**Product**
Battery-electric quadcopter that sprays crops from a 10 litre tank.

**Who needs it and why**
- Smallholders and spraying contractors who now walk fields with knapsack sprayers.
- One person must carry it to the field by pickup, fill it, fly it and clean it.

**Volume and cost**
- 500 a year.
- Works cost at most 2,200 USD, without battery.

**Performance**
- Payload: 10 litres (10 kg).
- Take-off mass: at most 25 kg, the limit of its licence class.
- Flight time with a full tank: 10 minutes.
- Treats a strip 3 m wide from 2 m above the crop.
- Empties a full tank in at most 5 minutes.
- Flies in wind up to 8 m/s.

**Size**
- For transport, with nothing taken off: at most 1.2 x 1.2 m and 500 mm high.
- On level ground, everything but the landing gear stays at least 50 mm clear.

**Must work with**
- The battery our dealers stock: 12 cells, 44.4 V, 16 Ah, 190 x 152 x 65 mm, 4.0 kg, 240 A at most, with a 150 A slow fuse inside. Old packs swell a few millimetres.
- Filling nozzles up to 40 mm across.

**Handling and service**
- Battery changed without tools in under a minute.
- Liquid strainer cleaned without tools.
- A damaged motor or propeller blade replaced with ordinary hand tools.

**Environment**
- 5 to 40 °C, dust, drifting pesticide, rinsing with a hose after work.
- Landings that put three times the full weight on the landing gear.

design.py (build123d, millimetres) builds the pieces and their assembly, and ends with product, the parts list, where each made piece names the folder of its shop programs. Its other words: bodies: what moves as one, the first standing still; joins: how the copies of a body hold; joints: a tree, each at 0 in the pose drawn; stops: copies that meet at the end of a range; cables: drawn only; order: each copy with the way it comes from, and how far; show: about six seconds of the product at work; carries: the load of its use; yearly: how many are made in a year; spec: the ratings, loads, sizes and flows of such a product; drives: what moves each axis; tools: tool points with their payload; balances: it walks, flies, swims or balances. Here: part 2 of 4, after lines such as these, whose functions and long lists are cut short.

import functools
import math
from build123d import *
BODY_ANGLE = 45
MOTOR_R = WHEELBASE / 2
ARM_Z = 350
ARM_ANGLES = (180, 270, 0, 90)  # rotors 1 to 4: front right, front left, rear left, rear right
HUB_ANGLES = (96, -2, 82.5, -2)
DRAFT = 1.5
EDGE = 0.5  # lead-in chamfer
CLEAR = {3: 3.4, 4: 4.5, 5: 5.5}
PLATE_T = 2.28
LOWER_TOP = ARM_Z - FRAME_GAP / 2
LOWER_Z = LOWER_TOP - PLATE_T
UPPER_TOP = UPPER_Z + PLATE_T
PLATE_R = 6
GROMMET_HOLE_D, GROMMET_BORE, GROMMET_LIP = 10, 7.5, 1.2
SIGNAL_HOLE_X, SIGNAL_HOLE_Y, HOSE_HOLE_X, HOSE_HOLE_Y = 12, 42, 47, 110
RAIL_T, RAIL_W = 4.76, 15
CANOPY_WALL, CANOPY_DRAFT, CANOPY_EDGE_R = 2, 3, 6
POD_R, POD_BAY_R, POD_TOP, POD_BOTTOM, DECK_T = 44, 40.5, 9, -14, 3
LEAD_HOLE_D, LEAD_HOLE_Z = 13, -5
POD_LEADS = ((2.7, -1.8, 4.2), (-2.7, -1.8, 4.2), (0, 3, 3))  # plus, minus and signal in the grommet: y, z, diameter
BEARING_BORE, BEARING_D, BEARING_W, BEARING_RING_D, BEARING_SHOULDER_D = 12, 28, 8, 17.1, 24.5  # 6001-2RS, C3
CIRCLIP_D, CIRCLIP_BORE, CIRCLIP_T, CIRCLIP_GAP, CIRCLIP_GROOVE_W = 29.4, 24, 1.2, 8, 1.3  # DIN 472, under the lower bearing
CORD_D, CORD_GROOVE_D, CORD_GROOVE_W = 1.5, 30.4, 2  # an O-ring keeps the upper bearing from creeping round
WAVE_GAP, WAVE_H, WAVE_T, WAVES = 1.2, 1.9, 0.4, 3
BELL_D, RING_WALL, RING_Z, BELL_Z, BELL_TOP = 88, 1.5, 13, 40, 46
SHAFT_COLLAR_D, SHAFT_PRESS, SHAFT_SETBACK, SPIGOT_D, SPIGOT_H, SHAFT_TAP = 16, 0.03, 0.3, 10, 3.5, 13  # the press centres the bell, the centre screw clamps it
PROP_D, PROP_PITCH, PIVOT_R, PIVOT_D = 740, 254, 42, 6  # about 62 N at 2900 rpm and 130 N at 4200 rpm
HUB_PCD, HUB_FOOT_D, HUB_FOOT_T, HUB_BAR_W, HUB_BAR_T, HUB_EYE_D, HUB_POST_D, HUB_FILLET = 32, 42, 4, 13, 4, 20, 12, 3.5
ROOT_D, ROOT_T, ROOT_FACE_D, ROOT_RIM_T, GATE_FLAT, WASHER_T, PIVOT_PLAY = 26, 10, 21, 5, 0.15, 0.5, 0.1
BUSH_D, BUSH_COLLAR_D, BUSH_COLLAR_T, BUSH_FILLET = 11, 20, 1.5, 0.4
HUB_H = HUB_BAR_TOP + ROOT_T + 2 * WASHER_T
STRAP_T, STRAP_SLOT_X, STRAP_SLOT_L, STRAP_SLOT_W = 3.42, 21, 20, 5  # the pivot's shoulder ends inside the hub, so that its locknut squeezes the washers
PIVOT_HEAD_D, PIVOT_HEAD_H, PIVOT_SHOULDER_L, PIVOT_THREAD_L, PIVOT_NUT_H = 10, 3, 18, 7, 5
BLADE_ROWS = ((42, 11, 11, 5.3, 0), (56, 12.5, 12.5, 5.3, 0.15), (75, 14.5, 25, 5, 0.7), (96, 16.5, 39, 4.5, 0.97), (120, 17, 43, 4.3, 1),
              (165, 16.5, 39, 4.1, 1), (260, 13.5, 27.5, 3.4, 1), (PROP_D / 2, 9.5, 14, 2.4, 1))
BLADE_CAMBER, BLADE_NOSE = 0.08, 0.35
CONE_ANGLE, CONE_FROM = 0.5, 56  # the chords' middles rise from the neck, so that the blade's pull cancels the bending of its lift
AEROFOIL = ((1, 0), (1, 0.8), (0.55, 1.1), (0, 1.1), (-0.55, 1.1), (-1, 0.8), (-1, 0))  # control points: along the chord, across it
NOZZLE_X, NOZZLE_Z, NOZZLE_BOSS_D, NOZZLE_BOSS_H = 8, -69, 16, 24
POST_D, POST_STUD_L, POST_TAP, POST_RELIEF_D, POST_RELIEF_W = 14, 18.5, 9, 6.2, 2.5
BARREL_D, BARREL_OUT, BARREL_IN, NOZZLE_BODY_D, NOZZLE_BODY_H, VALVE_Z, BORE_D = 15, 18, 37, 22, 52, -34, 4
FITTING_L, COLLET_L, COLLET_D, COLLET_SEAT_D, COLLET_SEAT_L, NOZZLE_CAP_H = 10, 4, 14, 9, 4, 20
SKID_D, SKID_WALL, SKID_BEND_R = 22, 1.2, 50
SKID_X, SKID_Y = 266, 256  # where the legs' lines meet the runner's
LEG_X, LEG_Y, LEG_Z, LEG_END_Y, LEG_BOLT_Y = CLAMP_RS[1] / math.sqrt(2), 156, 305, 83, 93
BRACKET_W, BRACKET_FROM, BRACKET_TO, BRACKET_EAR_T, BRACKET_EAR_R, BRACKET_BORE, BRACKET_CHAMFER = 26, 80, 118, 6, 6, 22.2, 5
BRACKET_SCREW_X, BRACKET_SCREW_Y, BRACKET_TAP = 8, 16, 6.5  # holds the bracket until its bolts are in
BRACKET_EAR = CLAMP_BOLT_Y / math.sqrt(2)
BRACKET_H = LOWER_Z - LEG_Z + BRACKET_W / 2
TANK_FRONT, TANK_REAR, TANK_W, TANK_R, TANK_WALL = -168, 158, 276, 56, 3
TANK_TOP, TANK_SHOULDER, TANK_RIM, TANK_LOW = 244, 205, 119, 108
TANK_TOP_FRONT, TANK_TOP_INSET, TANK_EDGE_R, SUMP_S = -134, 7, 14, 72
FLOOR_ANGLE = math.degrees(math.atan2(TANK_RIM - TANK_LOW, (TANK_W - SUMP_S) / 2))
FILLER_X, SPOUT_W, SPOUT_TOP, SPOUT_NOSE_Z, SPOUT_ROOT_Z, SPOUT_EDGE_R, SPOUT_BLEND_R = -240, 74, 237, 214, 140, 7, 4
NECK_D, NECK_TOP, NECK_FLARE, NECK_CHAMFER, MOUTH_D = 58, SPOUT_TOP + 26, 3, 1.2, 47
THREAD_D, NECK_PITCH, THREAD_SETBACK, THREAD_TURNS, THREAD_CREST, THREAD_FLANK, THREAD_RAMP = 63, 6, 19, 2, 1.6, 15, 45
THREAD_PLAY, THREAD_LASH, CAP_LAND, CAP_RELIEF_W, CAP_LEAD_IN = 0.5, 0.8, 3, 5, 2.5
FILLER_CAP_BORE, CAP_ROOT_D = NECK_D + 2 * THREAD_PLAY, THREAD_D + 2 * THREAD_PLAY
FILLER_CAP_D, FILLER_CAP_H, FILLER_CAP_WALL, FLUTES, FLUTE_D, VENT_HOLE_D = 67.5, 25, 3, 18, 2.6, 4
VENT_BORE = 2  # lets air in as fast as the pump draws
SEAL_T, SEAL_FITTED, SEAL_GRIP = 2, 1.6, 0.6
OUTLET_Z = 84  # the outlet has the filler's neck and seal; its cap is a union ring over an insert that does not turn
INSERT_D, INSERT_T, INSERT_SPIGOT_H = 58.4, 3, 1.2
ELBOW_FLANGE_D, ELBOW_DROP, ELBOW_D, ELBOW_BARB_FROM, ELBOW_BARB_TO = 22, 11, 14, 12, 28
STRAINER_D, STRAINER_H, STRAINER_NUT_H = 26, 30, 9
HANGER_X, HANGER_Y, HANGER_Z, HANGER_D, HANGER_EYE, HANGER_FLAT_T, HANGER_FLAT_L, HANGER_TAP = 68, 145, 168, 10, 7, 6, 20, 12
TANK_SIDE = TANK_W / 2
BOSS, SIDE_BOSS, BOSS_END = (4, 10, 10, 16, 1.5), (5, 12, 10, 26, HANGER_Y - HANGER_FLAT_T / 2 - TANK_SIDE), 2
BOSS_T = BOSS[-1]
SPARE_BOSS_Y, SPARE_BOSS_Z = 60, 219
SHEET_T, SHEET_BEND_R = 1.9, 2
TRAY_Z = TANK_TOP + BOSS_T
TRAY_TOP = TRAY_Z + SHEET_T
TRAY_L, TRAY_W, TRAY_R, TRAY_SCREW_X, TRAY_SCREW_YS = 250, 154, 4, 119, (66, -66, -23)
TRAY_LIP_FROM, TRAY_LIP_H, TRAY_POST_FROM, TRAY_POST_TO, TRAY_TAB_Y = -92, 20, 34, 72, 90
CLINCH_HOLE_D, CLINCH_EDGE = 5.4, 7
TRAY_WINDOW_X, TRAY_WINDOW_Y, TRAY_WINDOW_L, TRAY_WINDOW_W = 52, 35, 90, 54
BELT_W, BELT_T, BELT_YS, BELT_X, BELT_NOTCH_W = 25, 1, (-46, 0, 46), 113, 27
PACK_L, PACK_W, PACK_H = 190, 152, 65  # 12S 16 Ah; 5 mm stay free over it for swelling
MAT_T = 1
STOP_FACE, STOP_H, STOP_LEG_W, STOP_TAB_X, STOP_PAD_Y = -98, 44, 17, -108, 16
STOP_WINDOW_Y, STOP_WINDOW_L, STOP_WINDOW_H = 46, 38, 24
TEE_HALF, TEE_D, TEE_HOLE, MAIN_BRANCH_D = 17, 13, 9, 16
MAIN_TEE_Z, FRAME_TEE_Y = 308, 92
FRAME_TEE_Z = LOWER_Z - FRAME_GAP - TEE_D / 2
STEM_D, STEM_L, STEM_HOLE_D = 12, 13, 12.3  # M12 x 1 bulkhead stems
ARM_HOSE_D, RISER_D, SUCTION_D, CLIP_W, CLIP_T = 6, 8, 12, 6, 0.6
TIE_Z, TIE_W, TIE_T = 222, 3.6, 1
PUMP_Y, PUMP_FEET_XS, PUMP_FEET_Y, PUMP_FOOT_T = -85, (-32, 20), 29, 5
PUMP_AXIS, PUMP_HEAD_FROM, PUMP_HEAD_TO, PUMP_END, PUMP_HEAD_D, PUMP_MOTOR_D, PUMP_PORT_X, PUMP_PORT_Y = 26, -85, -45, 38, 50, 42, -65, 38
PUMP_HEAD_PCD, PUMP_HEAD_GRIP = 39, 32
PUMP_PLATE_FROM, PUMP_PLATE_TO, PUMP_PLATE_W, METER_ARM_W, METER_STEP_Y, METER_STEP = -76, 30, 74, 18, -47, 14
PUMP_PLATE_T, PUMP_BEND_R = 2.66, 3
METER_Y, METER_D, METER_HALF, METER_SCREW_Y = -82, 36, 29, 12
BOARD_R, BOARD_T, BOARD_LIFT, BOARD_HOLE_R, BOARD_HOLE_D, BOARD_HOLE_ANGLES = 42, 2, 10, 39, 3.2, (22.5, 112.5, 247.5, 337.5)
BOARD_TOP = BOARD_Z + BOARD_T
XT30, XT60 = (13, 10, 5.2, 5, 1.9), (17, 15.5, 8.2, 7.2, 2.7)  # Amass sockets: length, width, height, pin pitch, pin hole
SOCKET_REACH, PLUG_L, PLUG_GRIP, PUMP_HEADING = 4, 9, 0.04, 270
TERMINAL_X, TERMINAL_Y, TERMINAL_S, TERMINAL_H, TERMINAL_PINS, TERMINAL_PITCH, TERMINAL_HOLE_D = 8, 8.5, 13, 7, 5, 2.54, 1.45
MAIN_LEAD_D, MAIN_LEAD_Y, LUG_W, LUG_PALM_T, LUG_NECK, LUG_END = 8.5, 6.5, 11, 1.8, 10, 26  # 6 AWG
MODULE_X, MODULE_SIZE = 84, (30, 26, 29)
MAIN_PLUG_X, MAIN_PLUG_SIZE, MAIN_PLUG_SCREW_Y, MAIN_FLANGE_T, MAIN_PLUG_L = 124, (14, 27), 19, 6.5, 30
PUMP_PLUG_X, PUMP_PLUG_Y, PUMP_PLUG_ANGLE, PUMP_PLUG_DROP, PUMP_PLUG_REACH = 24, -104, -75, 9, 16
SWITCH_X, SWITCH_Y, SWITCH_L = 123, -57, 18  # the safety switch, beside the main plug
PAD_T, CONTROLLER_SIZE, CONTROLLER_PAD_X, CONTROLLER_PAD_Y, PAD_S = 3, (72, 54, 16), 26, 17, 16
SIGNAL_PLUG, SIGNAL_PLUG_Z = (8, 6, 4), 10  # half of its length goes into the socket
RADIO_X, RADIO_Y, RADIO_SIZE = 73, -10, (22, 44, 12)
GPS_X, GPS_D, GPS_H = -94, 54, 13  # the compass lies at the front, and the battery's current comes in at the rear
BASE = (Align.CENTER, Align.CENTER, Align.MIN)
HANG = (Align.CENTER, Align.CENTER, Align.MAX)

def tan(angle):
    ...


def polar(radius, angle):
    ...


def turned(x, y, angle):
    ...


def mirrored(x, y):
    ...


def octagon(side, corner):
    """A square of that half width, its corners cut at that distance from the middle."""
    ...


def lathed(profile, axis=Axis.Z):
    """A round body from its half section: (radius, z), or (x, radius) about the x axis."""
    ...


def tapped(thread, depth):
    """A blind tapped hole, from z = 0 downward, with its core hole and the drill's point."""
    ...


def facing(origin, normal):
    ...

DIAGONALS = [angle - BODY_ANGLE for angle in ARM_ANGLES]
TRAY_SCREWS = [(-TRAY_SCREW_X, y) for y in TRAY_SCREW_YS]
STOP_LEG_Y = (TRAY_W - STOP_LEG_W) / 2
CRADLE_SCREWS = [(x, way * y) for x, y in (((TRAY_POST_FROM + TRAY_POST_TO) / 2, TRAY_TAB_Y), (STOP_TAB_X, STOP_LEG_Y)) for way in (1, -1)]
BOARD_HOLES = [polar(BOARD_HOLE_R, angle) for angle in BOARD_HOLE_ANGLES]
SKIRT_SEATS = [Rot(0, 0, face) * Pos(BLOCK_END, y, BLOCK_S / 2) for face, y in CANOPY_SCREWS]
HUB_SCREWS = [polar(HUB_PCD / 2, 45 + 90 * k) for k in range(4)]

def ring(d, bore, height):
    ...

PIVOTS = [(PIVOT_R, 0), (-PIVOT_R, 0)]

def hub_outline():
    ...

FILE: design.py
def make_hub():
    with BuildPart() as hub:
        Cylinder(HUB_FOOT_D / 2, HUB_FOOT_T, align=BASE)
        with BuildSketch(Plane.XY.offset(HUB_FOOT_T)):
            add(hub_outline())
        extrude(amount=HUB_BAR_T)
        Cylinder(HUB_POST_D / 2, HUB_H, align=BASE)
        Cylinder(SPIGOT_D / 2, SPIGOT_H + EDGE, align=BASE, mode=Mode.SUBTRACT)
        Hole(CLEAR[4] / 2)
        with Locations(*HUB_SCREWS):
            Hole(CLEAR[3] / 2)
        with Locations(*PIVOTS):
            Hole(PIVOT_D / 2)
    return hub.part


def make_hub_strap():
    with BuildPart() as strap:
        with BuildSketch():
            add(hub_outline())
            with Locations((STRAP_SLOT_X, 0), (-STRAP_SLOT_X, 0)):
                SlotOverall(STRAP_SLOT_L, STRAP_SLOT_W, mode=Mode.SUBTRACT)
        extrude(amount=STRAP_T)
        Hole(CLEAR[4] / 2)
        with Locations(*PIVOTS):
            Hole(PIVOT_D / 2)
    return strap.part


def aerofoil(row, sense, side):
    """Control points of the blade's back or face at one row, from the leading to the trailing edge; x counts from the pivot."""
    radius, lead, trail, thickness, share = row
    chord, slope, points = lead + trail, share * PROP_PITCH / (2 * math.pi * radius), []
    rise = max(radius - CONE_FROM, 0) * tan(CONE_ANGLE)
    for along, across in AEROFOIL:
        y = (lead - trail + chord * along) / 2
        half = thickness / 2 * across * (1 + share * BLADE_NOSE * along)
        points.append(Vector(radius - PIVOT_R, sense * y, rise + chord * along / 2 * slope + share * BLADE_CAMBER * chord * (0.4 - along ** 2) + side * half))
    return points


def blade_nets(sense, side):
    """A net of control points from each row to the next, such that the skin runs smoothly through all rows."""
    rows = [aerofoil(row, sense, side) for row in BLADE_ROWS]
    slopes = [[(b - a) / (b - a).X for a, b in zip(rows[max(k - 1, 0)], rows[min(k + 1, len(rows) - 1)])] for k in range(len(rows))]
    nets = []
    for near, far, out, into in zip(rows, rows[1:], slopes, slopes[1:]):
        third = (far[0].X - near[0].X) / 3
        nets.append([near, [p + s * third for p, s in zip(near, out)], [p - s * third for p, s in zip(far, into)], far])
    return nets


def blade_wing(sense):
    skin = [Face.make_bezier_surface(net) for side in (1, -1) for net in blade_nets(sense, side)]
    ends = [Face(Wire([Edge.make_bezier(*aerofoil(row, sense, side)) for side in (1, -1)])) for row in (BLADE_ROWS[0], BLADE_ROWS[-1])]
    return Solid(Shell(skin + ends)).fix()


def blade_eye():
    """Drafted both ways from the parting and bevelled down to the neck, with a flat at the back where the gate is cut."""
    half = [(ROOT_D / 2 - ROOT_RIM_T / 2 * tan(2 * DRAFT), ROOT_RIM_T / 2), (ROOT_FACE_D / 2, ROOT_T / 2), (0, ROOT_T / 2)]
    with BuildPart() as eye:
        add(lathed([*((r, -z) for r, z in half[::-1]), (ROOT_D / 2, 0), *half]))
        split(bisect_by=Plane.YZ.offset(GATE_FLAT - ROOT_D / 2))
    return eye.part


def bush_body():
    """Its collar keys it in the blade."""
    with BuildPart() as body:
        Cylinder(BUSH_D / 2, ROOT_T)
        Cylinder(BUSH_COLLAR_D / 2, BUSH_COLLAR_T)
        fillet(body.edges(Select.NEW).filter_by(GeomType.CIRCLE), BUSH_FILLET)
    return body.part


def make_blade_bush():
    with BuildPart() as bush:
        add(bush_body())
        Hole((PIVOT_D + PIVOT_PLAY) / 2)
    return bush.part


def blade(sense):
    with BuildPart() as part:
        add(blade_wing(sense))
        add(blade_eye())
        add(bush_body(), mode=Mode.SUBTRACT)
    return part.part


def make_blade_anticlockwise():
    return blade(1)


def make_blade_clockwise():
    return blade(-1)


def make_pivot_screw():
    return socket_screw(lathed([(0, PIVOT_HEAD_H), (PIVOT_HEAD_D / 2 - EDGE, PIVOT_HEAD_H), (PIVOT_HEAD_D / 2, PIVOT_HEAD_H - EDGE), (PIVOT_HEAD_D / 2, 0),
                                (PIVOT_D / 2 - 0.02, 0),
                                (PIVOT_D / 2 - 0.02, -PIVOT_SHOULDER_L), (5 / 2, -PIVOT_SHOULDER_L), (5 / 2, -PIVOT_SHOULDER_L - PIVOT_THREAD_L),
                                (0, -PIVOT_SHOULDER_L - PIVOT_THREAD_L)]), 3, PIVOT_HEAD_H)


# ---------------------------------------------------------------- skids

SKID_CORNERS = [(-LEG_X, LEG_END_Y, LEG_Z), (-LEG_X, LEG_Y, LEG_Z), (-SKID_X, SKID_Y, SKID_D / 2), (SKID_X, SKID_Y, SKID_D / 2), (LEG_X, LEG_Y, LEG_Z),
                (LEG_X, LEG_END_Y, LEG_Z)]


def make_skid():
    """The right skid, in the body's axes."""
    with BuildPart() as skid:
        with BuildLine() as path:
            FilletPolyline(*SKID_CORNERS, radius=SKID_BEND_R)
        with BuildSketch(Plane(SKID_CORNERS[0], z_dir=(0, 1, 0))):
            Circle(SKID_D / 2)
            Circle(SKID_D / 2 - SKID_WALL, mode=Mode.SUBTRACT)
        sweep(path=path.line)
        with Locations((LEG_X, LEG_BOLT_Y, LEG_Z), (-LEG_X, LEG_BOLT_Y, LEG_Z)):
            Cylinder(CLEAR[4] / 2, 2 * SKID_D, rotation=(0, 90, 0), mode=Mode.SUBTRACT)
    return skid.part


def bracket_outline():
    """The flange, whose two ears lie under the bolts of the outer clamp."""
    side, front, ear, neck = BRACKET_W / 2, BRACKET_TO - LEG_X, LEG_X - BRACKET_FROM, BRACKET_EAR - BRACKET_EAR_R
    with BuildSketch() as outline:
        Polygon((-side, -ear), (ear, -ear), (ear, -neck), (side, front), (-neck, ear), (-ear, ear), (-ear, neck), align=None)
        fillet([v for v in outline.vertices() if abs(abs(v.X) - side) > 0.01], BRACKET_EAR_R - 1)
    return outline.sketch


def make_leg_bracket_a():
    """Origin under the middle of the outer clamp; the socket opens toward +y."""
    axis = LEG_Z - LOWER_Z
    with BuildPart() as bracket:
        with BuildSketch(Plane.XZ.offset(LEG_X - BRACKET_FROM)) as section:
            Rectangle(BRACKET_W, BRACKET_H, align=(Align.CENTER, Align.MAX))
            chamfer(section.vertices().group_by(Axis.Y)[0], BRACKET_CHAMFER)
        extrude(amount=BRACKET_FROM - BRACKET_TO)
        with BuildSketch():
            add(bracket_outline())
        extrude(amount=-BRACKET_EAR_T)
        with Locations((BRACKET_EAR, -BRACKET_EAR), (-BRACKET_EAR, BRACKET_EAR)):
            Hole(CLEAR[4] / 2)
        depth = BRACKET_TO - LEG_END_Y
        with Locations(facing((0, BRACKET_TO - LEG_X, axis), (0, 1, 0))):
            add(lathed([(0, 0), (BRACKET_BORE / 2 + EDGE, 0), (BRACKET_BORE / 2, -EDGE), (BRACKET_BORE / 2, -depth), (0, -depth)]), mode=Mode.SUBTRACT)
        with Locations((0, LEG_BOLT_Y - LEG_X, axis)):
            Cylinder(CLEAR[4] / 2, 2 * BRACKET_W, rotation=(0, 90, 0), mode=Mode.SUBTRACT)
        with Locations((-BRACKET_SCREW_X, -BRACKET_SCREW_Y)):
            add(tapped(3, BRACKET_TAP), mode=Mode.SUBTRACT)
    return bracket.part


def make_leg_bracket_b():
    with BuildPart() as bracket:
        add(make_leg_bracket_a())
        mirror(about=Plane.YZ, mode=Mode.REPLACE)
    return bracket.part


# ---------------------------------------------------------------- tank

PUMP_PLACE = Pos(0, PUMP_Y, TANK_LOW - (PUMP_Y + SUMP_S / 2) * tan(FLOOR_ANGLE)) * Rot(-FLOOR_ANGLE, 0, 0)
PUMP_FEET = [(x, way * PUMP_FEET_Y) for x in PUMP_FEET_XS for way in (1, -1)]
SHOULDER_LEAN = (TANK_TOP_FRONT - TANK_FRONT) / (TANK_TOP - TANK_SHOULDER)
BOSS_SEATS = ([Pos(x, y, TANK_TOP) for x, y in TRAY_SCREWS] + [PUMP_PLACE * Pos(x, y) * Rot(180, 0, 0) for x, y in PUMP_FEET]
              + [facing((TANK_FRONT + (SPARE_BOSS_Z - TANK_SHOULDER) * SHOULDER_LEAN, way * SPARE_BOSS_Y, SPARE_BOSS_Z), (-1, 0, SHOULDER_LEAN)) for way in (1, -1)])
SIDE_SEATS = [facing((x, y, HANGER_Z), (0, y, 0)) for x, y in mirrored(HANGER_X, TANK_SIDE)]
MOUTHS = [Pos(FILLER_X, 0, NECK_TOP), Pos(0, 0, OUTLET_Z) * Rot(180, 0, 0)]
TANK_OPENINGS = [(seat, d) for seats, d in ((MOUTHS, MOUTH_D), (BOSS_SEATS, BOSS[1]), (SIDE_SEATS, SIDE_BOSS[1])) for seat in seats]


def tank_belly(inset):
    front, rear, width, radius = TANK_FRONT + inset, TANK_REAR - inset, TANK_W - 2 * inset, TANK_R - inset
    rows = ((TANK_LOW + inset, -SUMP_S / 2, SUMP_S / 2, SUMP_S, SUMP_S / 4), (TANK_RIM + 0.9 * inset, front, rear, width, radius),
            (TANK_SHOULDER - 0.2 * inset, front, rear, width, radius),
            (TANK_TOP - inset, TANK_TOP_FRONT + inset / 2, rear - TANK_TOP_INSET + 0.15 * inset, width - 2 * TANK_TOP_INSET + 0.3 * inset,
             radius - 2 * TANK_TOP_INSET))
    with BuildPart() as belly:
        for z, x0, x1, across, corner in rows:
            with BuildSketch(Plane.XY.offset(z)):
                with Locations(((x0 + x1) / 2, 0)):
                    RectangleRounded(x1 - x0, across, corner)
        loft(ruled=True)
        fillet([edge for edge in belly.edges() if edge.bounding_box().size.Z < 1 and edge.center().Z > TANK_RIM - 1], TANK_EDGE_R - inset)
    return belly.part


def tank_spout(inset):
    radius, root = SPOUT_W / 2 - inset, TANK_FRONT + 3 * TANK_EDGE_R
    normal = Vector(SPOUT_NOSE_Z - SPOUT_ROOT_Z, 0, TANK_FRONT - FILLER_X + SPOUT_W / 2).normalized()
    with BuildPart() as spout:
        with BuildSketch(Plane.XY.offset(SPOUT_TOP - inset)):
            with Locations((FILLER_X, 0)):
                Circle(radius)
                Rectangle(root - FILLER_X, 2 * radius, align=(Align.MIN, Align.CENTER))
        extrude(amount=TANK_RIM + SPOUT_EDGE_R - SPOUT_TOP)
        split(bisect_by=Plane(Vector(TANK_FRONT, 0, SPOUT_ROOT_Z) + normal * inset, z_dir=normal))
        fillet([edge for edge in spout.edges() if edge.center().X < TANK_FRONT and (edge.bounding_box().size.X > 1)], SPOUT_EDGE_R - inset)
    return spout.part


def tank_neck(radius, end, root):
    """Flares where it meets the wall."""
    way = math.copysign(1, end - root)
    return lathed([(0, end), (radius - NECK_CHAMFER, end), (radius, end - way * NECK_CHAMFER), (radius, root + way * NECK_FLARE),
                   (radius + NECK_FLARE, root - way * NECK_FLARE), (0, root - way * NECK_FLARE)])


@functools.cache
def tank_body(inset):
    """The tank as a solid, that far inside its outer skin."""
    with BuildPart() as body:
        add(tank_belly(inset))
        add(tank_spout(inset))
        fillet(body.edges(Select.NEW), SPOUT_BLEND_R + inset)
        with Locations((FILLER_X, 0)):
            add(tank_neck(NECK_D / 2 - inset, NECK_TOP - inset, SPOUT_TOP - inset / 4))
        add(tank_neck(NECK_D / 2 - inset, OUTLET_Z + inset, TANK_LOW + inset / 4))
    return body.part


def thread_turn(inner, outer, lash, z, share=1):
    """One right-handed turn of the neck's thread between two radii, from z upward and wider by lash."""
    halves = [(r, (THREAD_CREST + lash) / 2 + (THREAD_D / 2 - r) * tan(THREAD_FLANK)) for r in (inner, outer)]
    with BuildPart() as turn:
        with BuildLine() as path:
            Helix(NECK_PITCH, share * NECK_PITCH, THREAD_D / 2, center=(0, 0, z))
        with BuildSketch(Plane.XZ):
            Polygon(*((r, z - half) for r, half in halves), *((r, z + half) for r, half in halves[::-1]), align=None)
        sweep(path=path.line, is_frenet=True)
    return turn.part


def thread_ramp(way):
    """What is taken off an end of the neck's thread, so that it rises gently out of the wall."""
    foot, crest, outside = NECK_D / 2 - EDGE / 2, THREAD_D / 2 + EDGE / 2, THREAD_D
    with BuildPart() as ramp:
        with BuildSketch():
            with BuildLine():
                rise = ThreePointArc(polar(foot, -way), polar((foot + crest) / 2, way * THREAD_RAMP / 2), polar(crest, way * (THREAD_RAMP + 1)))
                Polyline(rise @ 1, polar(outside, way * THREAD_RAMP), polar(outside, -way), rise @ 0)
            make_face()
        extrude(amount=NECK_PITCH / 2, both=True)
    return ramp.part


def neck_thread():
    with BuildPart() as rib:
        for k in range(THREAD_TURNS):
            add(thread_turn(NECK_D / 2 - EDGE, THREAD_D / 2, 0, k * NECK_PITCH - THREAD_SETBACK))
        for way, z in ((1, -THREAD_SETBACK), (-1, THREAD_TURNS * NECK_PITCH - THREAD_SETBACK)):
            with Locations((0, 0, z)):
                add(thread_ramp(way), mode=Mode.SUBTRACT)
    return rib.part


def tank_outside():
    with BuildPart() as body:
        add(tank_body(0))
        with Locations(*[mouth * Rot(0, 0, 90) for mouth in MOUTHS]):
            add(neck_thread())
    return body.part


def make_tank():
    with BuildPart() as tank:
        add(tank_outside())
        add(tank_body(TANK_WALL), mode=Mode.SUBTRACT)
        for seat, d in TANK_OPENINGS:
            with Locations(seat):
                Cylinder(d / 2, 3 * TANK_WALL, mode=Mode.SUBTRACT)
    return tank.part


FILLER_CAP_DEPTH = FILLER_CAP_H - FILLER_CAP_WALL
FILLER_CAP_ROOM = [(0, 0), (FILLER_CAP_BORE / 2 - 0.45, 0), (FILLER_CAP_BORE / 2 - 0.1, -FILLER_CAP_DEPTH), (0, -FILLER_CAP_DEPTH)]  # as moulded
CAP_INSIDE = [(FILLER_CAP_BORE / 2 + CAP_LEAD_IN, -FILLER_CAP_DEPTH), (FILLER_CAP_BORE / 2, CAP_LEAD_IN - FILLER_CAP_DEPTH), (FILLER_CAP_BORE / 2, 0)]
CAP_RELIEF_D = CAP_ROOT_D + 0.2
CAP_THREAD_Z = -THREAD_SETBACK - SEAL_FITTED + THREAD_LASH / 2 - 0.02 - NECK_PITCH  # the cap's thread bears on the underside of the neck's


@functools.cache
def cap_moulding():
    """Origin on the seat of its seal."""
    depth = FILLER_CAP_DEPTH
    with BuildPart() as cap:
        with Locations((0, 0, -depth)):
            Cone(FILLER_CAP_D / 2 + FILLER_CAP_H * tan(1), FILLER_CAP_D / 2, FILLER_CAP_H, align=BASE)
            fillet(cap.edges().sort_by(Axis.Z)[-1], FILLER_CAP_WALL - EDGE)
            with PolarLocations(FILLER_CAP_D / 2 - 0.3, FLUTES):
                Cone(FLUTE_D / 2 + depth * tan(1), FLUTE_D / 2, depth, align=BASE)
        add(lathed(FILLER_CAP_ROOM), mode=Mode.SUBTRACT)
    return cap.part


def threaded_cap(d):
    """Its thread is turned, in place of an unscrewing core"""
    with BuildPart() as cap:
        add(cap_moulding())
        add(lathed([(0, -FILLER_CAP_DEPTH), *CAP_INSIDE, (0, 0)]), mode=Mode.SUBTRACT)
        with Locations((0, 0, -CAP_LAND)):
            Cylinder(CAP_RELIEF_D / 2, CAP_RELIEF_W, align=HANG, mode=Mode.SUBTRACT)
        for k, share in enumerate((1, 1, 1, 0.45)):
            add(thread_turn(FILLER_CAP_BORE / 2 - EDGE, CAP_ROOT_D / 2, THREAD_LASH, CAP_THREAD_Z + k * NECK_PITCH, share), mode=Mode.SUBTRACT)
        Hole(d / 2)
    return cap.part


def make_filler_cap():
    return threaded_cap(VENT_HOLE_D)


def make_outlet_cap():
    return threaded_cap(MOUTH_D)


def make_cap_seal():
    return ring(FILLER_CAP_BORE + SEAL_GRIP, MOUTH_D, SEAL_T)


INSERT_H, INSERT_SPIGOT_R = INSERT_T + INSERT_SPIGOT_H, (MOUTH_D + SEAL_GRIP) / 2
INSERT_OUTSIDE = [(INSERT_D / 2, 0), (INSERT_D / 2, INSERT_T), (INSERT_SPIGOT_R, INSERT_T), (INSERT_SPIGOT_R, INSERT_H - EDGE), (INSERT_SPIGOT_R - EDGE, INSERT_H)]


def make_outlet_insert():
    """Carries the seal, the strainer and the elbow; origin on the face that the union ring bears on."""
    return lathed([(STEM_HOLE_D / 2, 0), *INSERT_OUTSIDE, (STEM_HOLE_D / 2, INSERT_H)])


RAIL_Z = LOWER_Z - RAIL_T
HANGER_L = RAIL_Z - HANGER_Z + HANGER_EYE


def make_tank_hanger():
    with BuildPart() as hanger:
        Cylinder(HANGER_D / 2, HANGER_L, align=BASE)
        chamfer(hanger.edges().filter_by(GeomType.CIRCLE), EDGE)
        with Locations((0, 0, HANGER_L)):
            add(tapped(5, HANGER_TAP), mode=Mode.SUBTRACT)
        with Locations(*[(0, way * (HANGER_FLAT_T + HANGER_D) / 2) for way in (1, -1)]):
            Box(2 * HANGER_D, HANGER_D, HANGER_FLAT_L, align=BASE, mode=Mode.SUBTRACT)
        with Locations((0, 0, HANGER_EYE)):
            Cylinder(CLEAR[5] / 2, 2 * HANGER_D, rotation=(90, 0, 0), mode=Mode.SUBTRACT)
    return hanger.part


def tray_floor():
    """The flat part of the battery tray: notches for the straps, and windows."""
    with BuildSketch() as floor:
        RectangleRounded(TRAY_L, TRAY_W, TRAY_R)
        with Locations(*[(way * TRAY_L / 2, y) for way in (1, -1) for y in BELT_YS]):
            RectangleRounded(TRAY_L - 2 * BELT_X, BELT_NOTCH_W, 1, mode=Mode.SUBTRACT)
        with Locations(*mirrored(TRAY_WINDOW_X, TRAY_WINDOW_Y)):
            RectangleRounded(TRAY_WINDOW_L, TRAY_WINDOW_W, PLATE_R, mode=Mode.SUBTRACT)
        with Locations(*TRAY_SCREWS):
            Circle(CLEAR[4] / 2, mode=Mode.SUBTRACT)
    return floor.sketch


def bent_strip(thickness, radius, *corners):
    """The section of bent sheet along the corners of its middle line."""
    with BuildSketch() as section:
        with BuildLine():
            FilletPolyline(*corners, radius=radius + thickness / 2)
        trace(line_width=thickness)
    return section.sketch


TRAY_LIP_Y, TRAY_H = TRAY_W / 2 + SHEET_BEND_R + SHEET_T / 2 + 1, LOWER_Z - TRAY_Z


def make_battery_tray():
    """A lip on each side guides the pack, and a post rises from it to the lower plate."""
    middle, top = SHEET_T / 2, TRAY_H - SHEET_T / 2
    with BuildPart() as tray:
        extrude(tray_floor(), SHEET_T)
        for way in (1, -1):
            root, corner = (way * (TRAY_W / 2 - 1), middle), (way * TRAY_LIP_Y, middle)
            for start, end, rest in ((TRAY_LIP_FROM, TRAY_POST_FROM, [(way * TRAY_LIP_Y, TRAY_LIP_H)]),
                                     (TRAY_POST_FROM, TRAY_POST_TO, [(way * TRAY_LIP_Y, top), (way * (TRAY_TAB_Y + CLINCH_EDGE), top)])):
                with BuildSketch(Plane.YZ.offset(start)):
                    add(bent_strip(SHEET_T, SHEET_BEND_R, root, corner, *rest))
                extrude(amount=end - start, dir=(1, 0, 0))
        with Locations(*CRADLE_SCREWS[:2]):
            Hole(CLINCH_HOLE_D / 2)
    return tray.part


STOP_RISE = LOWER_Z - TRAY_TOP


def stop_web():
    """The flat part of the battery stop: u runs up it, v across. The straps pass over it between its legs."""
    bend = SHEET_T + SHEET_BEND_R
    with BuildSketch() as web:
        with Locations((bend + 1, 0)):
            Rectangle(STOP_H - bend - 1, TRAY_W, align=(Align.MIN, Align.CENTER))
        with Locations(*[(STOP_RISE / 2, way * STOP_LEG_Y) for way in (1, -1)]):
            Rectangle(STOP_RISE - 2 * bend, STOP_LEG_W)
        with Locations(*[((STOP_H + bend) / 2, way * STOP_WINDOW_Y) for way in (1, -1)]):
            RectangleRounded(STOP_WINDOW_H, STOP_WINDOW_L, PLATE_R, mode=Mode.SUBTRACT)
    return web.sketch


def make_battery_stop():
    """Origin on the face toward the pack, level with its feet; z points at the pack, x upward."""
    middle, bend = SHEET_T / 2, SHEET_T + SHEET_BEND_R
    foot, tab = -TRAY_L / 2 - STOP_FACE, STOP_TAB_X - CLINCH_EDGE - STOP_FACE
    with BuildPart() as stop:
        extrude(stop_web(), -SHEET_T)
        for way in (1, -1):
            with BuildSketch(Plane.XZ.offset(-way * STOP_LEG_Y)):
                add(bent_strip(SHEET_T, SHEET_BEND_R, (middle, foot), (middle, -middle), (bend + 1, -middle)))
                add(bent_strip(SHEET_T, SHEET_BEND_R, (STOP_RISE - middle, tab), (STOP_RISE - middle, -middle), (STOP_RISE - bend - 1, -middle)))
            extrude(amount=STOP_LEG_W / 2, both=True)
            for u, v, w, d in ((0, TRAY_SCREW_YS[0], -TRAY_SCREW_X, CLEAR[4]), (STOP_RISE, STOP_LEG_Y, STOP_TAB_X, CLINCH_HOLE_D)):
                with Locations((u, way * v, w - STOP_FACE)):
                    Cylinder(d / 2, 4 * SHEET_T, rotation=(0, 90, 0), mode=Mode.SUBTRACT)
    return stop.part


METER_ARM_END = METER_Y - METER_SCREW_Y - METER_ARM_W / 3
METER_SCREWS = [(PUMP_PORT_X, METER_Y + way * METER_SCREW_Y) for way in (1, -1)]


def pump_plate():
    with BuildSketch() as plate:
        with Locations(((PUMP_PLATE_FROM + PUMP_PLATE_TO) / 2, 0)):
            RectangleRounded(PUMP_PLATE_TO - PUMP_PLATE_FROM, PUMP_PLATE_W, 2)
            RectangleRounded(PUMP_PLATE_W, PUMP_PLATE_W / 2, PLATE_R, mode=Mode.SUBTRACT)
        with Locations(*PUMP_FEET):
            Circle(CLEAR[4] / 2, mode=Mode.SUBTRACT)
    return plate.sketch


def make_pump_bracket():
    """Origin on its underside, where the pump's feet lie; a stepped arm carries the flow meter."""
    middle = PUMP_PLATE_T / 2
    with BuildPart() as bracket:
        extrude(pump_plate(), PUMP_PLATE_T)
        with BuildSketch(Plane.YZ.offset(PUMP_PORT_X - METER_ARM_W / 2)):
            add(bent_strip(PUMP_PLATE_T, PUMP_BEND_R, (1 - PUMP_PLATE_W / 2, middle), (METER_STEP_Y, middle), (METER_STEP_Y, middle - METER_STEP),
                           (METER_ARM_END, middle - METER_STEP)))
        extrude(amount=METER_ARM_W, dir=(1, 0, 0))
        with Locations(*METER_SCREWS):
            Hole(CLEAR[3] / 2)
    return bracket.part


# ---------------------------------------------------------------- electronics

BOARD_OUTLINE = octagon(BOARD_R, BOARD_R)
TERMINALS = [(TERMINAL_X, way * TERMINAL_Y) for way in (1, -1)]

def socket_pin(heading, size, side):
    return turned(BOARD_R + SOCKET_REACH - size[0] - 1, side * size[3] / 2, heading)


def make_distribution_board():
    with BuildPart() as board:
        with BuildSketch():
            Polygon(*BOARD_OUTLINE, align=None)
            with Locations(*BOARD_HOLES):
                Circle(BOARD_HOLE_D / 2, mode=Mode.SUBTRACT)
            for heading, size in ((PUMP_HEADING, XT30), *((angle, XT60) for angle in DIAGONALS)):
                with Locations(*[socket_pin(heading, size, side) for side in (1, -1)]):
                    Circle(size[4] / 2, mode=Mode.SUBTRACT)
            with Locations(*TERMINALS), GridLocations(TERMINAL_PITCH, TERMINAL_PITCH, TERMINAL_PINS, TERMINAL_PINS):
                Circle(TERMINAL_HOLE_D / 2, mode=Mode.SUBTRACT)
        extrude(amount=BOARD_T)
    return board.part


# ---------------------------------------------------------------- bought parts

SCREW_HEADS = {"ISO4762": {3: (5.5, 3, 2.5), 4: (7, 4, 3), 5: (8.5, 5, 4)}, "ISO7380": {3: (5.7, 1.65, 2), 4: (7.6, 2.2, 2.5), 5: (9.5, 2.75, 3)}}  # across, high, key


def socket_screw(body, key, top):
    with BuildPart() as screw:
        add(body)
        with BuildSketch(Plane.XY.offset(top)):
            RegularPolygon(key / 2, 6, major_radius=False)
        extrude(amount=-key / 2, mode=Mode.SUBTRACT)
    return screw.part


@functools.cache
def make_screw(name):
    standard, size = name.split(" M")
    d, length = map(int, size.split("x"))
    across, high, key = SCREW_HEADS[standard][d]
    crown = [(across / 2, 0.9 * high), (0.45 * across, high)]
    if standard == "ISO7380":
        crown = [(across / 2, 0.15 * high), (0.45 * across, 0.4 * high), (0.33 * across, 0.8 * high), (0.65 * key, high)]
    return socket_screw(lathed([(0, -length), (0.39 * d, -length), (d / 2, 0.12 * d - length), (d / 2, 0), (across / 2, 0), *crown, (0, high)]), key, high)


def make_nut(d, flats, hexagon, height):
    with BuildPart() as nut:
        with BuildSketch():
            RegularPolygon(flats / 2, 6, major_radius=False)
        extrude(amount=hexagon)
        Cylinder(0.45 * flats, height, align=BASE)
        Hole(d / 2)
    return nut.part


def make_board_spacer():
    """Brass, tapped M3 right through."""
    return make_nut(3, 5.5, BOARD_LIFT, BOARD_LIFT)


def make_grommet(hole, bore, wall):
    """Its groove lies about z = 0."""
    lip, half = hole / 2 + GROMMET_LIP, wall / 2
    return lathed([(bore / 2, -half - GROMMET_LIP), (lip, -half - GROMMET_LIP), (lip, -half), (hole / 2, -half), (hole / 2, half), (lip, half),
                   (lip, half + GROMMET_LIP), (bore / 2, half + GROMMET_LIP)])


def make_pod_grommet():
    """A blind grommet, pierced for each lead; its z runs along the arm."""
    with BuildPart() as grommet:
        add(make_grommet(LEAD_HOLE_D, 0, POD_R - POD_BAY_R + 0.6))
        for y, z, d in POD_LEADS:
            with Locations((-z, y)):
                Hole(d / 2)
    return grommet.part


def make_wave_spring():
    """Drawn about its middle plane, a little higher than the gap that it sits in."""
    inner, outer, swing = BEARING_D / 2 - 3, BEARING_D / 2 - 0.2, (WAVE_H - WAVE_T) / 2
    rims = [Edge.make_spline([Vector(*polar(radius, angle), z + polar(swing, WAVES * angle)[0]) for angle in range(0, 360, 15)], periodic=True)
            for radius, z in ((inner, -WAVE_T / 2), (outer, -WAVE_T / 2), (outer, WAVE_T / 2), (inner, WAVE_T / 2))]
    return Solid(Shell([Face.make_surface_from_curves(a, b) for a, b in zip(rims, rims[1:] + rims[:1])])).fix()


def make_cable_tie(span, d):
    """Drawn tight round a hanger and round what stands that far beside it, along x."""
    lean = 90 + math.degrees(math.asin((d - HANGER_D) / 2 / span))
    with BuildSketch() as inside:
        Circle(HANGER_D / 2)
        with Locations((span, 0)):
            Circle(d / 2)
        (x0, y0), (x1, y1) = polar(HANGER_D / 2, lean), polar(d / 2, lean)
        Polygon((x0, -y0), (span + x1, -y1), (span + x1, y1), (x0, y0), align=None)
    with BuildPart() as tie:
        with BuildSketch():
            offset(inside.sketch, TIE_T)
            add(inside.sketch, mode=Mode.SUBTRACT)
        extrude(amount=TIE_W / 2, both=True)
    return tie.part


def make_hose_clip(d):
    """A stepless clip, closed on its hose; drawn without its ear"""
    return ring(d + 2 * CLIP_T, d, CLIP_W)


def make_boss(thread, d, length, flange_d, flange_t):
    """Its flange is welded to the tank at z = 0, and its end is closed."""
    return lathed([(thread / 2, flange_t), (flange_d / 2, flange_t), (flange_d / 2, 0), (d / 2, 0), (d / 2, EDGE - length), (d / 2 - EDGE, -length), (0, -length),
                   (0, BOSS_END - length), (thread / 2, BOSS_END - length)])


def make_clinch_nut():
    return lathed([(4 / 2, -0.9), (CLINCH_HOLE_D / 2, -0.9), (CLINCH_HOLE_D / 2, 0), (7.9 / 2, 0), (7.9 / 2, 2), (4 / 2, 2)])


def make_circlip():
    """Drawn without its eyes"""
    with BuildPart() as clip:
        add(ring(CIRCLIP_D, CIRCLIP_BORE, CIRCLIP_T))
        with Locations((CIRCLIP_D / 2, 0)):
            Box(CIRCLIP_D / 2, CIRCLIP_GAP, CIRCLIP_T, align=BASE, mode=Mode.SUBTRACT)
    return clip.part


def make_o_ring():
    with BuildPart() as cord:
        Torus((BEARING_D + CORD_D) / 2, CORD_D / 2)
    return cord.part


def make_vent(wall):
    """A snap-in vent that passes air and holds liquid back; origin on the inside of its wall."""
    return lathed([(VENT_BORE / 2, -1), (3.5, -1), (3.5, 0), (VENT_HOLE_D / 2, 0), (VENT_HOLE_D / 2, wall), (3, wall), (2.5, wall + 0.8),
                   (VENT_BORE / 2, wall + 0.8)])


def make_strainer():
    """A mesh thimble whose foot is the nut on the elbow's stem."""
    with BuildPart() as strainer:
        Cylinder(STRAINER_D / 2, STRAINER_H, align=BASE)
        Cylinder(STEM_D / 2, STRAINER_NUT_H, align=BASE, mode=Mode.SUBTRACT)
        with Locations((0, 0, STRAINER_NUT_H)):
            Cylinder(STRAINER_D / 2 - 1.5, STRAINER_H - STRAINER_NUT_H - 1.5, align=BASE, mode=Mode.SUBTRACT)
            with PolarLocations(0, 3):
                Box(2 * STRAINER_D, 6, STRAINER_H / 2, align=BASE, mode=Mode.SUBTRACT)
    return strainer.part


def make_outlet_elbow():
    """A bulkhead elbow with a barb toward -x; origin on its flange."""
    with BuildPart() as elbow:
        add(lathed([(0, STEM_L), (STEM_D / 2, STEM_L), (STEM_D / 2, 0), (ELBOW_FLANGE_D / 2, 0), (ELBOW_FLANGE_D / 2, -2.5), (ELBOW_D / 2, -2.5),
                    (ELBOW_D / 2, -ELBOW_DROP - ELBOW_D / 2), (0, -ELBOW_DROP - ELBOW_D / 2)]))
        with Locations((0, 0, -ELBOW_DROP)):
            add(lathed([(0, 0), (0, 6.5), (-ELBOW_BARB_FROM, 6.5), (-ELBOW_BARB_FROM, 4.7), (5 - ELBOW_BARB_TO, 4.7), (5 - ELBOW_BARB_TO, 5.3),
                        (-ELBOW_BARB_TO, 4.4), (-ELBOW_BARB_TO, 0)], Axis.X))
            Cylinder(7 / 2, ELBOW_BARB_TO, rotation=(0, -90, 0), align=BASE, mode=Mode.SUBTRACT)
        with Locations((0, 0, STEM_L)):
            Hole(8 / 2, STEM_L + ELBOW_DROP + 4)
    return elbow.part


def make_nozzle_body():
    """Origin where its barrel crosses its stem; the anti-drip valve points inboard."""
    with BuildPart() as body:
        add(lathed([(-BARREL_IN, 0), (-BARREL_IN, BARREL_D / 2), (BARREL_OUT, BARREL_D / 2), (BARREL_OUT, 0)], Axis.X))
        Cylinder(NOZZLE_BOSS_D / 2, NOZZLE_BOSS_H, align=BASE)
        add(lathed([(0, 0), (6.5, 0), (NOZZLE_BODY_D / 2, -14), (NOZZLE_BODY_D / 2, -NOZZLE_BODY_H), (8, -NOZZLE_BODY_H), (8, -NOZZLE_BODY_H - 10),
                    (0, -NOZZLE_BODY_H - 10)]))
        with Locations((0, 0, VALVE_Z)):
            add(lathed([(0, 0), (0, 10), (-15, 10), (-15, 15), (-29, 15), (-31, 13), (-31, 8), (-45, 7.5), (-45, 0)], Axis.X))
        with Locations((0, 0, NOZZLE_BOSS_H)):
            Hole(8 / 2, POST_STUD_L + 1)
        with Locations((0, 0, BORE_D / 2)):
            Cylinder(BORE_D / 2 + 0.5, 2 * NOZZLE_BODY_H, align=HANG, mode=Mode.SUBTRACT)
        add(lathed([(0, 0), (0, BORE_D / 2 - 0.1), (8 - BARREL_IN, BORE_D / 2 - 0.1), (8 - BARREL_IN, 5), (-BARREL_IN, 5), (-BARREL_IN, 0)], Axis.X),
            mode=Mode.SUBTRACT)
    return body.part


def make_nozzle_cap():
    """A quarter-turn cap with two wings, hanging from z = 0."""
    with BuildPart() as cap:
        add(lathed([(0, 0), (12.5, 0), (12.5, -12), (9, -NOZZLE_CAP_H), (0, -NOZZLE_CAP_H)]))
        with BuildSketch(Plane.XZ):
            Polygon((-17, 0), (17, 0), (17, -12), (9, -18), (-9, -18), (-17, -12), align=None)
        extrude(amount=1.5, both=True)
        CounterBoreHole(9 / 2, 8, 12)
    return cap.part


def make_nozzle_tip():
    """Its fan spreads along y; each tip is turned in its cap until that lies across the flight."""
    with BuildPart() as tip:
        add(lathed([(0.5, -18), (3, -18), (4.5, -15), (4.5, -2), (7.5, -2), (7.5, 0), (BORE_D / 2, 0), (BORE_D / 2, -14), (0.5, -16)]))
        with Locations((0, 0, -18)):
            Box(1, 10, 3, mode=Mode.SUBTRACT)
    return tip.part


def make_push_fitting():
    """M10 x 1 to a 6 mm hose; origin on its shoulder."""
    with BuildPart() as fitting:
        with BuildSketch():
            RegularPolygon(12 / 2, 6, major_radius=False)
        extrude(amount=FITTING_L)
        Cylinder(5, 7, align=HANG)
        with Locations((0, 0, FITTING_L)):
            CounterBoreHole(BORE_D / 2, COLLET_SEAT_D / 2, COLLET_SEAT_L)
    return fitting.part


def make_release_collar():
    return lathed([(3.1, -COLLET_SEAT_L), (COLLET_SEAT_D / 2, -COLLET_SEAT_L), (COLLET_SEAT_D / 2, 0), (COLLET_D / 2 - 1, 0), (COLLET_D / 2, 1),
                   (COLLET_D / 2, COLLET_L), (3.1, COLLET_L)])


def make_tee(branch_d, hose_d):
    """A push-in union tee: it runs along x, and its branch points along y."""
    with BuildPart() as tee:
        Cylinder(TEE_D / 2, 2 * TEE_HALF, rotation=(0, 90, 0))
        with Locations((0, branch_d / 2 - 1)):
            Cylinder(branch_d / 2, TEE_HALF + COLLET_L + 1 - branch_d / 2, rotation=(-90, 0, 0), align=BASE)
        Cylinder(TEE_D / 2 - 1, TEE_HALF, rotation=(-90, 0, 0), align=BASE)
        with Locations((TEE_HOLE, TEE_HOLE)):
            Cylinder(4, TEE_D)
            Hole(CLEAR[3] / 2)
        Cylinder(BORE_D / 2 + 0.2, 2 * TEE_HALF, rotation=(0, 90, 0), mode=Mode.SUBTRACT)
        with Locations(facing((0, TEE_HALF + COLLET_L, 0), (0, 1, 0))):
            CounterBoreHole(BORE_D / 2, hose_d / 2 + 0.1, TEE_HALF - 4, TEE_HALF + COLLET_L)
        with Locations((TEE_HALF, 0), (-TEE_HALF, 0)):
            Cylinder(COLLET_SEAT_D / 2, 2 * COLLET_SEAT_L, rotation=(0, 90, 0), mode=Mode.SUBTRACT)
    return tee.part


HEAD_SCREWS = [facing((PUMP_HEAD_TO - PUMP_HEAD_GRIP, y, z - PUMP_AXIS), (-1, 0, 0)) for y, z in (polar(PUMP_HEAD_PCD / 2, 45 + 90 * k) for k in range(4))]


def make_pump_motor():
    """The pump's parts have their origin on its feet, with the shaft along x below them."""
    with BuildPart() as motor:
        with Locations((0, 0, -PUMP_AXIS)):
            add(lathed([(PUMP_HEAD_TO, 0), (PUMP_HEAD_TO, PUMP_HEAD_D / 2), (PUMP_HEAD_TO + 20, PUMP_HEAD_D / 2), (PUMP_HEAD_TO + 22, PUMP_MOTOR_D / 2),
                        (PUMP_END - 2, PUMP_MOTOR_D / 2),
                        (PUMP_END, PUMP_MOTOR_D / 2 - 2), (PUMP_END, 0)], Axis.X))
        with Locations(*[(x, 0) for x in PUMP_FEET_XS]):
            Box(12, 2 * PUMP_FEET_Y + 12, PUMP_FOOT_T, align=HANG)
            Box(12, PUMP_FEET_Y, PUMP_AXIS / 2, align=HANG)
        with Locations(*PUMP_FEET):
            Hole(CLEAR[4] / 2)
        with Locations((0, 0, -PUMP_AXIS)):
            add(lathed([(PUMP_HEAD_TO, 0), (PUMP_HEAD_TO, 14), (-30, 14), (-30, 4.03), (-20, 4.03), (-20, 11), (20, 11), (20, 4.03), (28.1, 4.03), (28.1, 0)],
                       Axis.X), mode=Mode.SUBTRACT)
        with Locations(*[seat * Pos(0, 0, -PUMP_HEAD_GRIP) for seat in HEAD_SCREWS]):
            Cylinder(4 / 2, 11, align=HANG, mode=Mode.SUBTRACT)
    return motor.part


def make_pump_rotor():
    """Shaft, magnet and the eccentric that works the diaphragm; origin on its axis."""
    with BuildPart() as rotor:
        add(lathed([(-36, 0), (-36, 4), (-19.9, 4), (-19.9, 10.5), (19.9, 10.5), (19.9, 4), (28, 4), (28, 0)], Axis.X))
        with Locations((-38, 0, 2)):
            Cylinder(9.5, 7, rotation=(0, 90, 0))
    return rotor.part


def make_pump_head():
    with BuildPart() as head:
        with Locations((0, 0, -PUMP_AXIS)):
            add(lathed([(PUMP_HEAD_TO, 0), (PUMP_HEAD_TO, PUMP_HEAD_D / 2), (PUMP_HEAD_FROM + 6, PUMP_HEAD_D / 2), (PUMP_HEAD_FROM, PUMP_HEAD_D / 2 - 8),
                        (PUMP_HEAD_FROM, 0)], Axis.X))
        with Locations((PUMP_PORT_X, 0, -PUMP_AXIS)):
            Cylinder(10.5 / 2, PUMP_PORT_Y, rotation=(-90, 0, 0), align=BASE)
            Cylinder(6.5 / 2, PUMP_PORT_Y, rotation=(90, 0, 0), align=BASE)
            Cylinder(BORE_D / 2, 2 * PUMP_PORT_Y, rotation=(90, 0, 0), mode=Mode.SUBTRACT)
        with Locations(*HEAD_SCREWS):
            Cylinder(CLEAR[4] / 2, PUMP_HEAD_GRIP, align=HANG, mode=Mode.SUBTRACT)
            Cylinder(4, PUMP_HEAD_GRIP, align=BASE, mode=Mode.SUBTRACT)
    return head.part


METER_AXIS = PUMP_AXIS - METER_STEP


def make_flow_meter():
    """Origin on its mounting face; the flow runs along y."""
    with BuildPart() as meter:
        Cylinder(METER_D / 2, 2 * METER_AXIS, align=HANG)
        with PolarLocations(METER_D / 2 + 1, 4, 45):
            Cylinder(4, METER_AXIS + 5, align=HANG)
        with Locations((0, 0, -METER_AXIS)):
            Cylinder(7 / 2, 2 * METER_HALF, rotation=(90, 0, 0))
            Cylinder(BORE_D / 2, 2 * METER_HALF, rotation=(90, 0, 0), mode=Mode.SUBTRACT)
        with Locations((0, METER_SCREW_Y), (0, -METER_SCREW_Y)):
            Hole(3 / 2, 8)
    return meter.part


def make_case(length, width, height, radius):
    with BuildPart() as case:
        with BuildSketch():
            RectangleRounded(length, width, radius)
        extrude(amount=height)
        chamfer(case.edges().group_by(Axis.Z)[-1], min(radius, height) / 4)
    return case.part


def make_battery():
    with BuildPart() as pack:
        Box(PACK_L, PACK_W, PACK_H, align=BASE)
        fillet(pack.edges().filter_by(Axis.X), 4)
    return pack.part


def make_battery_strap():
    """Drawn tight round the battery and the tray; origin on the tray's underside."""
    top = SHEET_T + MAT_T + PACK_H
    inside = [(-BELT_X, 0), (BELT_X, 0), (BELT_X, SHEET_T), (PACK_L / 2, top), (-PACK_L / 2, top), (-BELT_X, SHEET_T)]
    with BuildPart() as strap:
        with BuildSketch(Plane.XZ):
            Polygon(*inside, align=None)
            offset(amount=BELT_T)
            Polygon(*inside, align=None, mode=Mode.SUBTRACT)
        extrude(amount=BELT_W / 2, both=True)
    return strap.part


def make_socket(size):
    """A keyed Amass socket that lies on the board, its mouth at x = 0."""
    length, width, height = size[:3]
    with BuildPart() as socket:
        with BuildSketch(Plane.YZ) as section:
            Rectangle(width, height, align=(Align.CENTER, Align.MIN))
            chamfer(section.vertices().group_by(Axis.X)[0], height / 4)
        extrude(amount=-length)
        with Locations((0, 0, height / 2)):
            Box(length, width - 4, height - 2, mode=Mode.SUBTRACT)
    return socket.part


def make_plug(size):
    length, width, height = size[:3]
    with BuildPart() as plug:
        Box(PLUG_L, width, height, align=(Align.MIN, Align.CENTER, Align.MIN))
        with Locations((0, 0, height / 2)):
            Box(length, width - 4 + PLUG_GRIP, height - 2 + PLUG_GRIP)
    return plug.part


def make_terminal():
    """Drawn without its pins"""
    with BuildPart() as terminal:
        Box(TERMINAL_S, TERMINAL_S, TERMINAL_H, align=BASE)
        Hole(5 / 2)
    return terminal.part


def make_cable_lug():
    """Origin under its eye; its lead leaves along x."""
    with BuildPart() as lug:
        with BuildSketch():
            Circle(LUG_W / 2)
            Rectangle(LUG_NECK + 2, LUG_W, align=(Align.MIN, Align.CENTER))
        extrude(amount=LUG_PALM_T)
        with Locations((LUG_NECK, 0, MAIN_LEAD_D / 2)):
            Cylinder(MAIN_LEAD_D / 2 - 0.2, LUG_END - LUG_NECK, rotation=(0, 90, 0), align=BASE)
        Hole(CLEAR[5] / 2)
    return lug.part


def make_main_socket():
    """A right-angle anti-spark socket; its flange stands on the lower plate and its mouth looks down."""
    with BuildPart() as socket:
        Box(MAIN_PLUG_SIZE[0] + 3, 2 * MAIN_PLUG_SCREW_Y + 8, MAIN_FLANGE_T, align=BASE)
        Box(MAIN_PLUG_SIZE[0] + 2, MAIN_PLUG_SIZE[1] + 2, MODULE_SIZE[2], align=BASE)
        Box(MAIN_PLUG_SIZE[0] - 2, MAIN_PLUG_SIZE[1] - 2, 10, align=BASE, mode=Mode.SUBTRACT)
        with Locations((0, MAIN_PLUG_SCREW_Y), (0, -MAIN_PLUG_SCREW_Y)):
            Hole(3 / 2)
    return socket.part


def make_main_plug():
    with BuildPart() as plug:
        Box(*MAIN_PLUG_SIZE, MAIN_PLUG_L, align=HANG)
        Box(*(size - 2 + PLUG_GRIP for size in MAIN_PLUG_SIZE), 10, align=BASE)
    return plug.part


def make_pump_socket():
    return lathed([(0, -STEM_L - 2), (STEM_D / 2, -STEM_L - 2), (STEM_D / 2, 0), (8, 0), (8, 3), (6, 3), (6, 16), (0, 16)])


def make_safety_switch():
    """A flat push button; its flange lies under the plate at z = 0, and its stem points up."""
    return lathed([(0, -2.5), (4, -2.5), (4, -2), (8, -2), (8, 0), (STEM_D / 2, 0), (STEM_D / 2, SWITCH_L), (0, SWITCH_L)])


def make_pump_plug():
    """An angled plug; its coupling ring goes over the socket's stem, and its lead leaves along x."""
    with BuildPart() as plug:
        add(lathed([(0, 0), (STEM_D / 2, 0), (STEM_D / 2, 6), (7.5, 6), (7.5, -PUMP_PLUG_DROP - 7), (0, -PUMP_PLUG_DROP - 7)]))
        with Locations((0, 0, -PUMP_PLUG_DROP)):
            Cylinder(6.5, PUMP_PLUG_REACH, rotation=(0, 90, 0), align=BASE)
    return plug.part


# The sockets of the four motors, the pump, the radio, the power module, the satellite receiver and the safety switch: x, y and the way each faces
SIGNAL_PORTS = [Pos(x, y, SIGNAL_PLUG_Z) * Rot(0, 0, angle) for x, y, angle in (
    *((x, y, math.copysign(90, y)) for x, y in mirrored(SIGNAL_HOLE_X, CONTROLLER_SIZE[1] / 2)),
    (0, -CONTROLLER_SIZE[1] / 2, -90), (CONTROLLER_SIZE[0] / 2, RADIO_Y, 0), (CONTROLLER_SIZE[0] / 2, 18, 0), (-CONTROLLER_SIZE[0] / 2, 0, 180),
    (CONTROLLER_SIZE[0] / 2, 4, 0))]


def make_signal_plug(grip=PLUG_GRIP):
    """Keyed by one chamfered edge."""
    length, width, height = SIGNAL_PLUG
    with BuildPart() as plug:
        Box(length, width + grip, height + grip)
        chamfer(plug.edges().filter_by(Axis.X).sort_by(Axis.Z)[-1], 1)
    return plug.part


def make_flight_controller():
    with BuildPart() as controller:
        add(make_case(*CONTROLLER_SIZE, 5))
        with Locations(*SIGNAL_PORTS):
            add(make_signal_plug(0), mode=Mode.SUBTRACT)
    return controller.part


def make_satellite_receiver():
    with BuildPart() as puck:
        Cylinder(GPS_D / 2, GPS_H, align=BASE)
        fillet(puck.edges().sort_by(Axis.Z)[-1], 5)
    return puck.part


# ---------------------------------------------------------------- places

BODY = Rot(0, 0, BODY_ANGLE)
FLIP = Rot(180, 0, 0)
ARMS = [Rot(0, 0, angle) * Pos(0, 0, ARM_Z) for angle in ARM_ANGLES]
PODS = [arm * Pos(MOTOR_R, 0) for arm in ARMS]
ROTORS = [pod * Rot(0, 0, hub - angle) for pod, hub, angle in zip(PODS, HUB_ANGLES, ARM_ANGLES)]
HUBS = [rotor * Pos(0, 0, BELL_TOP) for rotor in ROTORS]
PIVOT_PLACES = [[hub * Rot(0, 0, angle) * Pos(PIVOT_R, 0) for angle in (0, 180)] for hub in HUBS]
NOZZLES = [pod * Pos(NOZZLE_X, 0, NOZZLE_Z) for pod in PODS]
INLETS = [nozzle * Pos(-BARREL_IN, 0) * Rot(0, -90, 0) for nozzle in NOZZLES]
TEE_TIE_SPAN, HOSE_TIE_SPAN = (HANGER_D + MAIN_BRANCH_D) / 2, (HANGER_D + RISER_D) / 2
TEE_TIE_ANGLE = -math.degrees(math.asin((HANGER_D + TEE_D) / 2 / TEE_TIE_SPAN))
TIED_HANGER = BODY * Pos(-HANGER_X, -HANGER_Y)
MAIN_TEE = TIED_HANGER * Pos(*polar(TEE_TIE_SPAN, TEE_TIE_ANGLE), MAIN_TEE_Z) * Rot(-90, 0, 0)
FRAME_TEES = [BODY * Rot(0, 0, angle) * Pos(0, FRAME_TEE_Y, FRAME_TEE_Z) for angle in (180, 0)]
LEGS_A = [BODY * Rot(0, 0, angle) * Pos(LEG_X, LEG_X, LOWER_Z) for angle in (0, 180)]
LEGS_B = [BODY * Rot(0, 0, angle) * Pos(-LEG_X, LEG_X, LOWER_Z) for angle in (0, 180)]
LEG_BOLTS = [BODY * facing((x, y, LEG_Z), (x, 0, 0)) for x, y in mirrored(LEG_X, LEG_BOLT_Y)]
STOP = BODY * Plane((STOP_FACE, 0, TRAY_TOP), x_dir=(0, 0, 1), z_dir=(1, 0, 0)).location
PUMP = BODY * PUMP_PLACE * Pos(0, 0, -BOSS_T - PUMP_PLATE_T)
FILLER, OUTLET = (BODY * mouth * Pos(0, 0, SEAL_FITTED + lift) * Rot(0, 0, 90 + 360 * lift / NECK_PITCH) for mouth, lift in zip(MOUTHS, (0, INSERT_T)))
INSERT = OUTLET * FLIP
ELBOW = BODY * Pos(0, 0, OUTLET_Z - 2 * SEAL_FITTED - INSERT_T) * Rot(0, 0, -90)
PUMP_LINE = PUMP * Pos(PUMP_PORT_X, 0, -PUMP_AXIS)
SUCTION_CLIPS = [ELBOW * facing((-ELBOW_BARB_FROM, 0, -ELBOW_DROP), (-1, 0, 0)), PUMP_LINE * Pos(0, PUMP_HEAD_D / 2) * Rot(-90, 0, 0)]
RISER_CLIPS = [PUMP_LINE * Pos(0, y) * Rot(-90 * way, 0, 0) for y, way in ((-PUMP_HEAD_D / 2, -1), (METER_Y + METER_D / 2, 1), (METER_Y - METER_D / 2, -1))]
HOSE_SIDES = (-1, 1, -1, 1)  # the side of each arm that faces its tee
MOTOR_SOCKETS = [BODY * Rot(0, 0, angle) * Pos(BOARD_R + SOCKET_REACH, 0, BOARD_TOP) for angle in DIAGONALS]
PUMP_OUTLET = BODY * Rot(0, 0, PUMP_HEADING) * Pos(BOARD_R + SOCKET_REACH, 0, BOARD_TOP)
LUGS = [BODY * Pos(x, y, BOARD_TOP + TERMINAL_H) for x, y in TERMINALS]
PUMP_SOCKET = BODY * Pos(PUMP_PLUG_X, PUMP_PLUG_Y, LOWER_TOP)
SWITCH = BODY * Pos(SWITCH_X, SWITCH_Y, LOWER_Z)
MAIN_SOCKET = BODY * Pos(MAIN_PLUG_X, 0, LOWER_TOP)
PUMP_PLUG = PUMP_SOCKET * Pos(0, 0, -STEM_L - 2) * Rot(0, 0, PUMP_PLUG_ANGLE)
DECK = BODY * Pos(0, 0, UPPER_TOP)
HATCH = DECK * Pos(0, 0, PLATE_T)
CONTROLLER = HATCH * Pos(0, 0, PAD_T)
SKIRT_HOLES = [BODY * Pos(0, 0, LOWER_TOP) * seat * Rot(0, 90 - CANOPY_DRAFT, 0) for seat in SKIRT_SEATS]
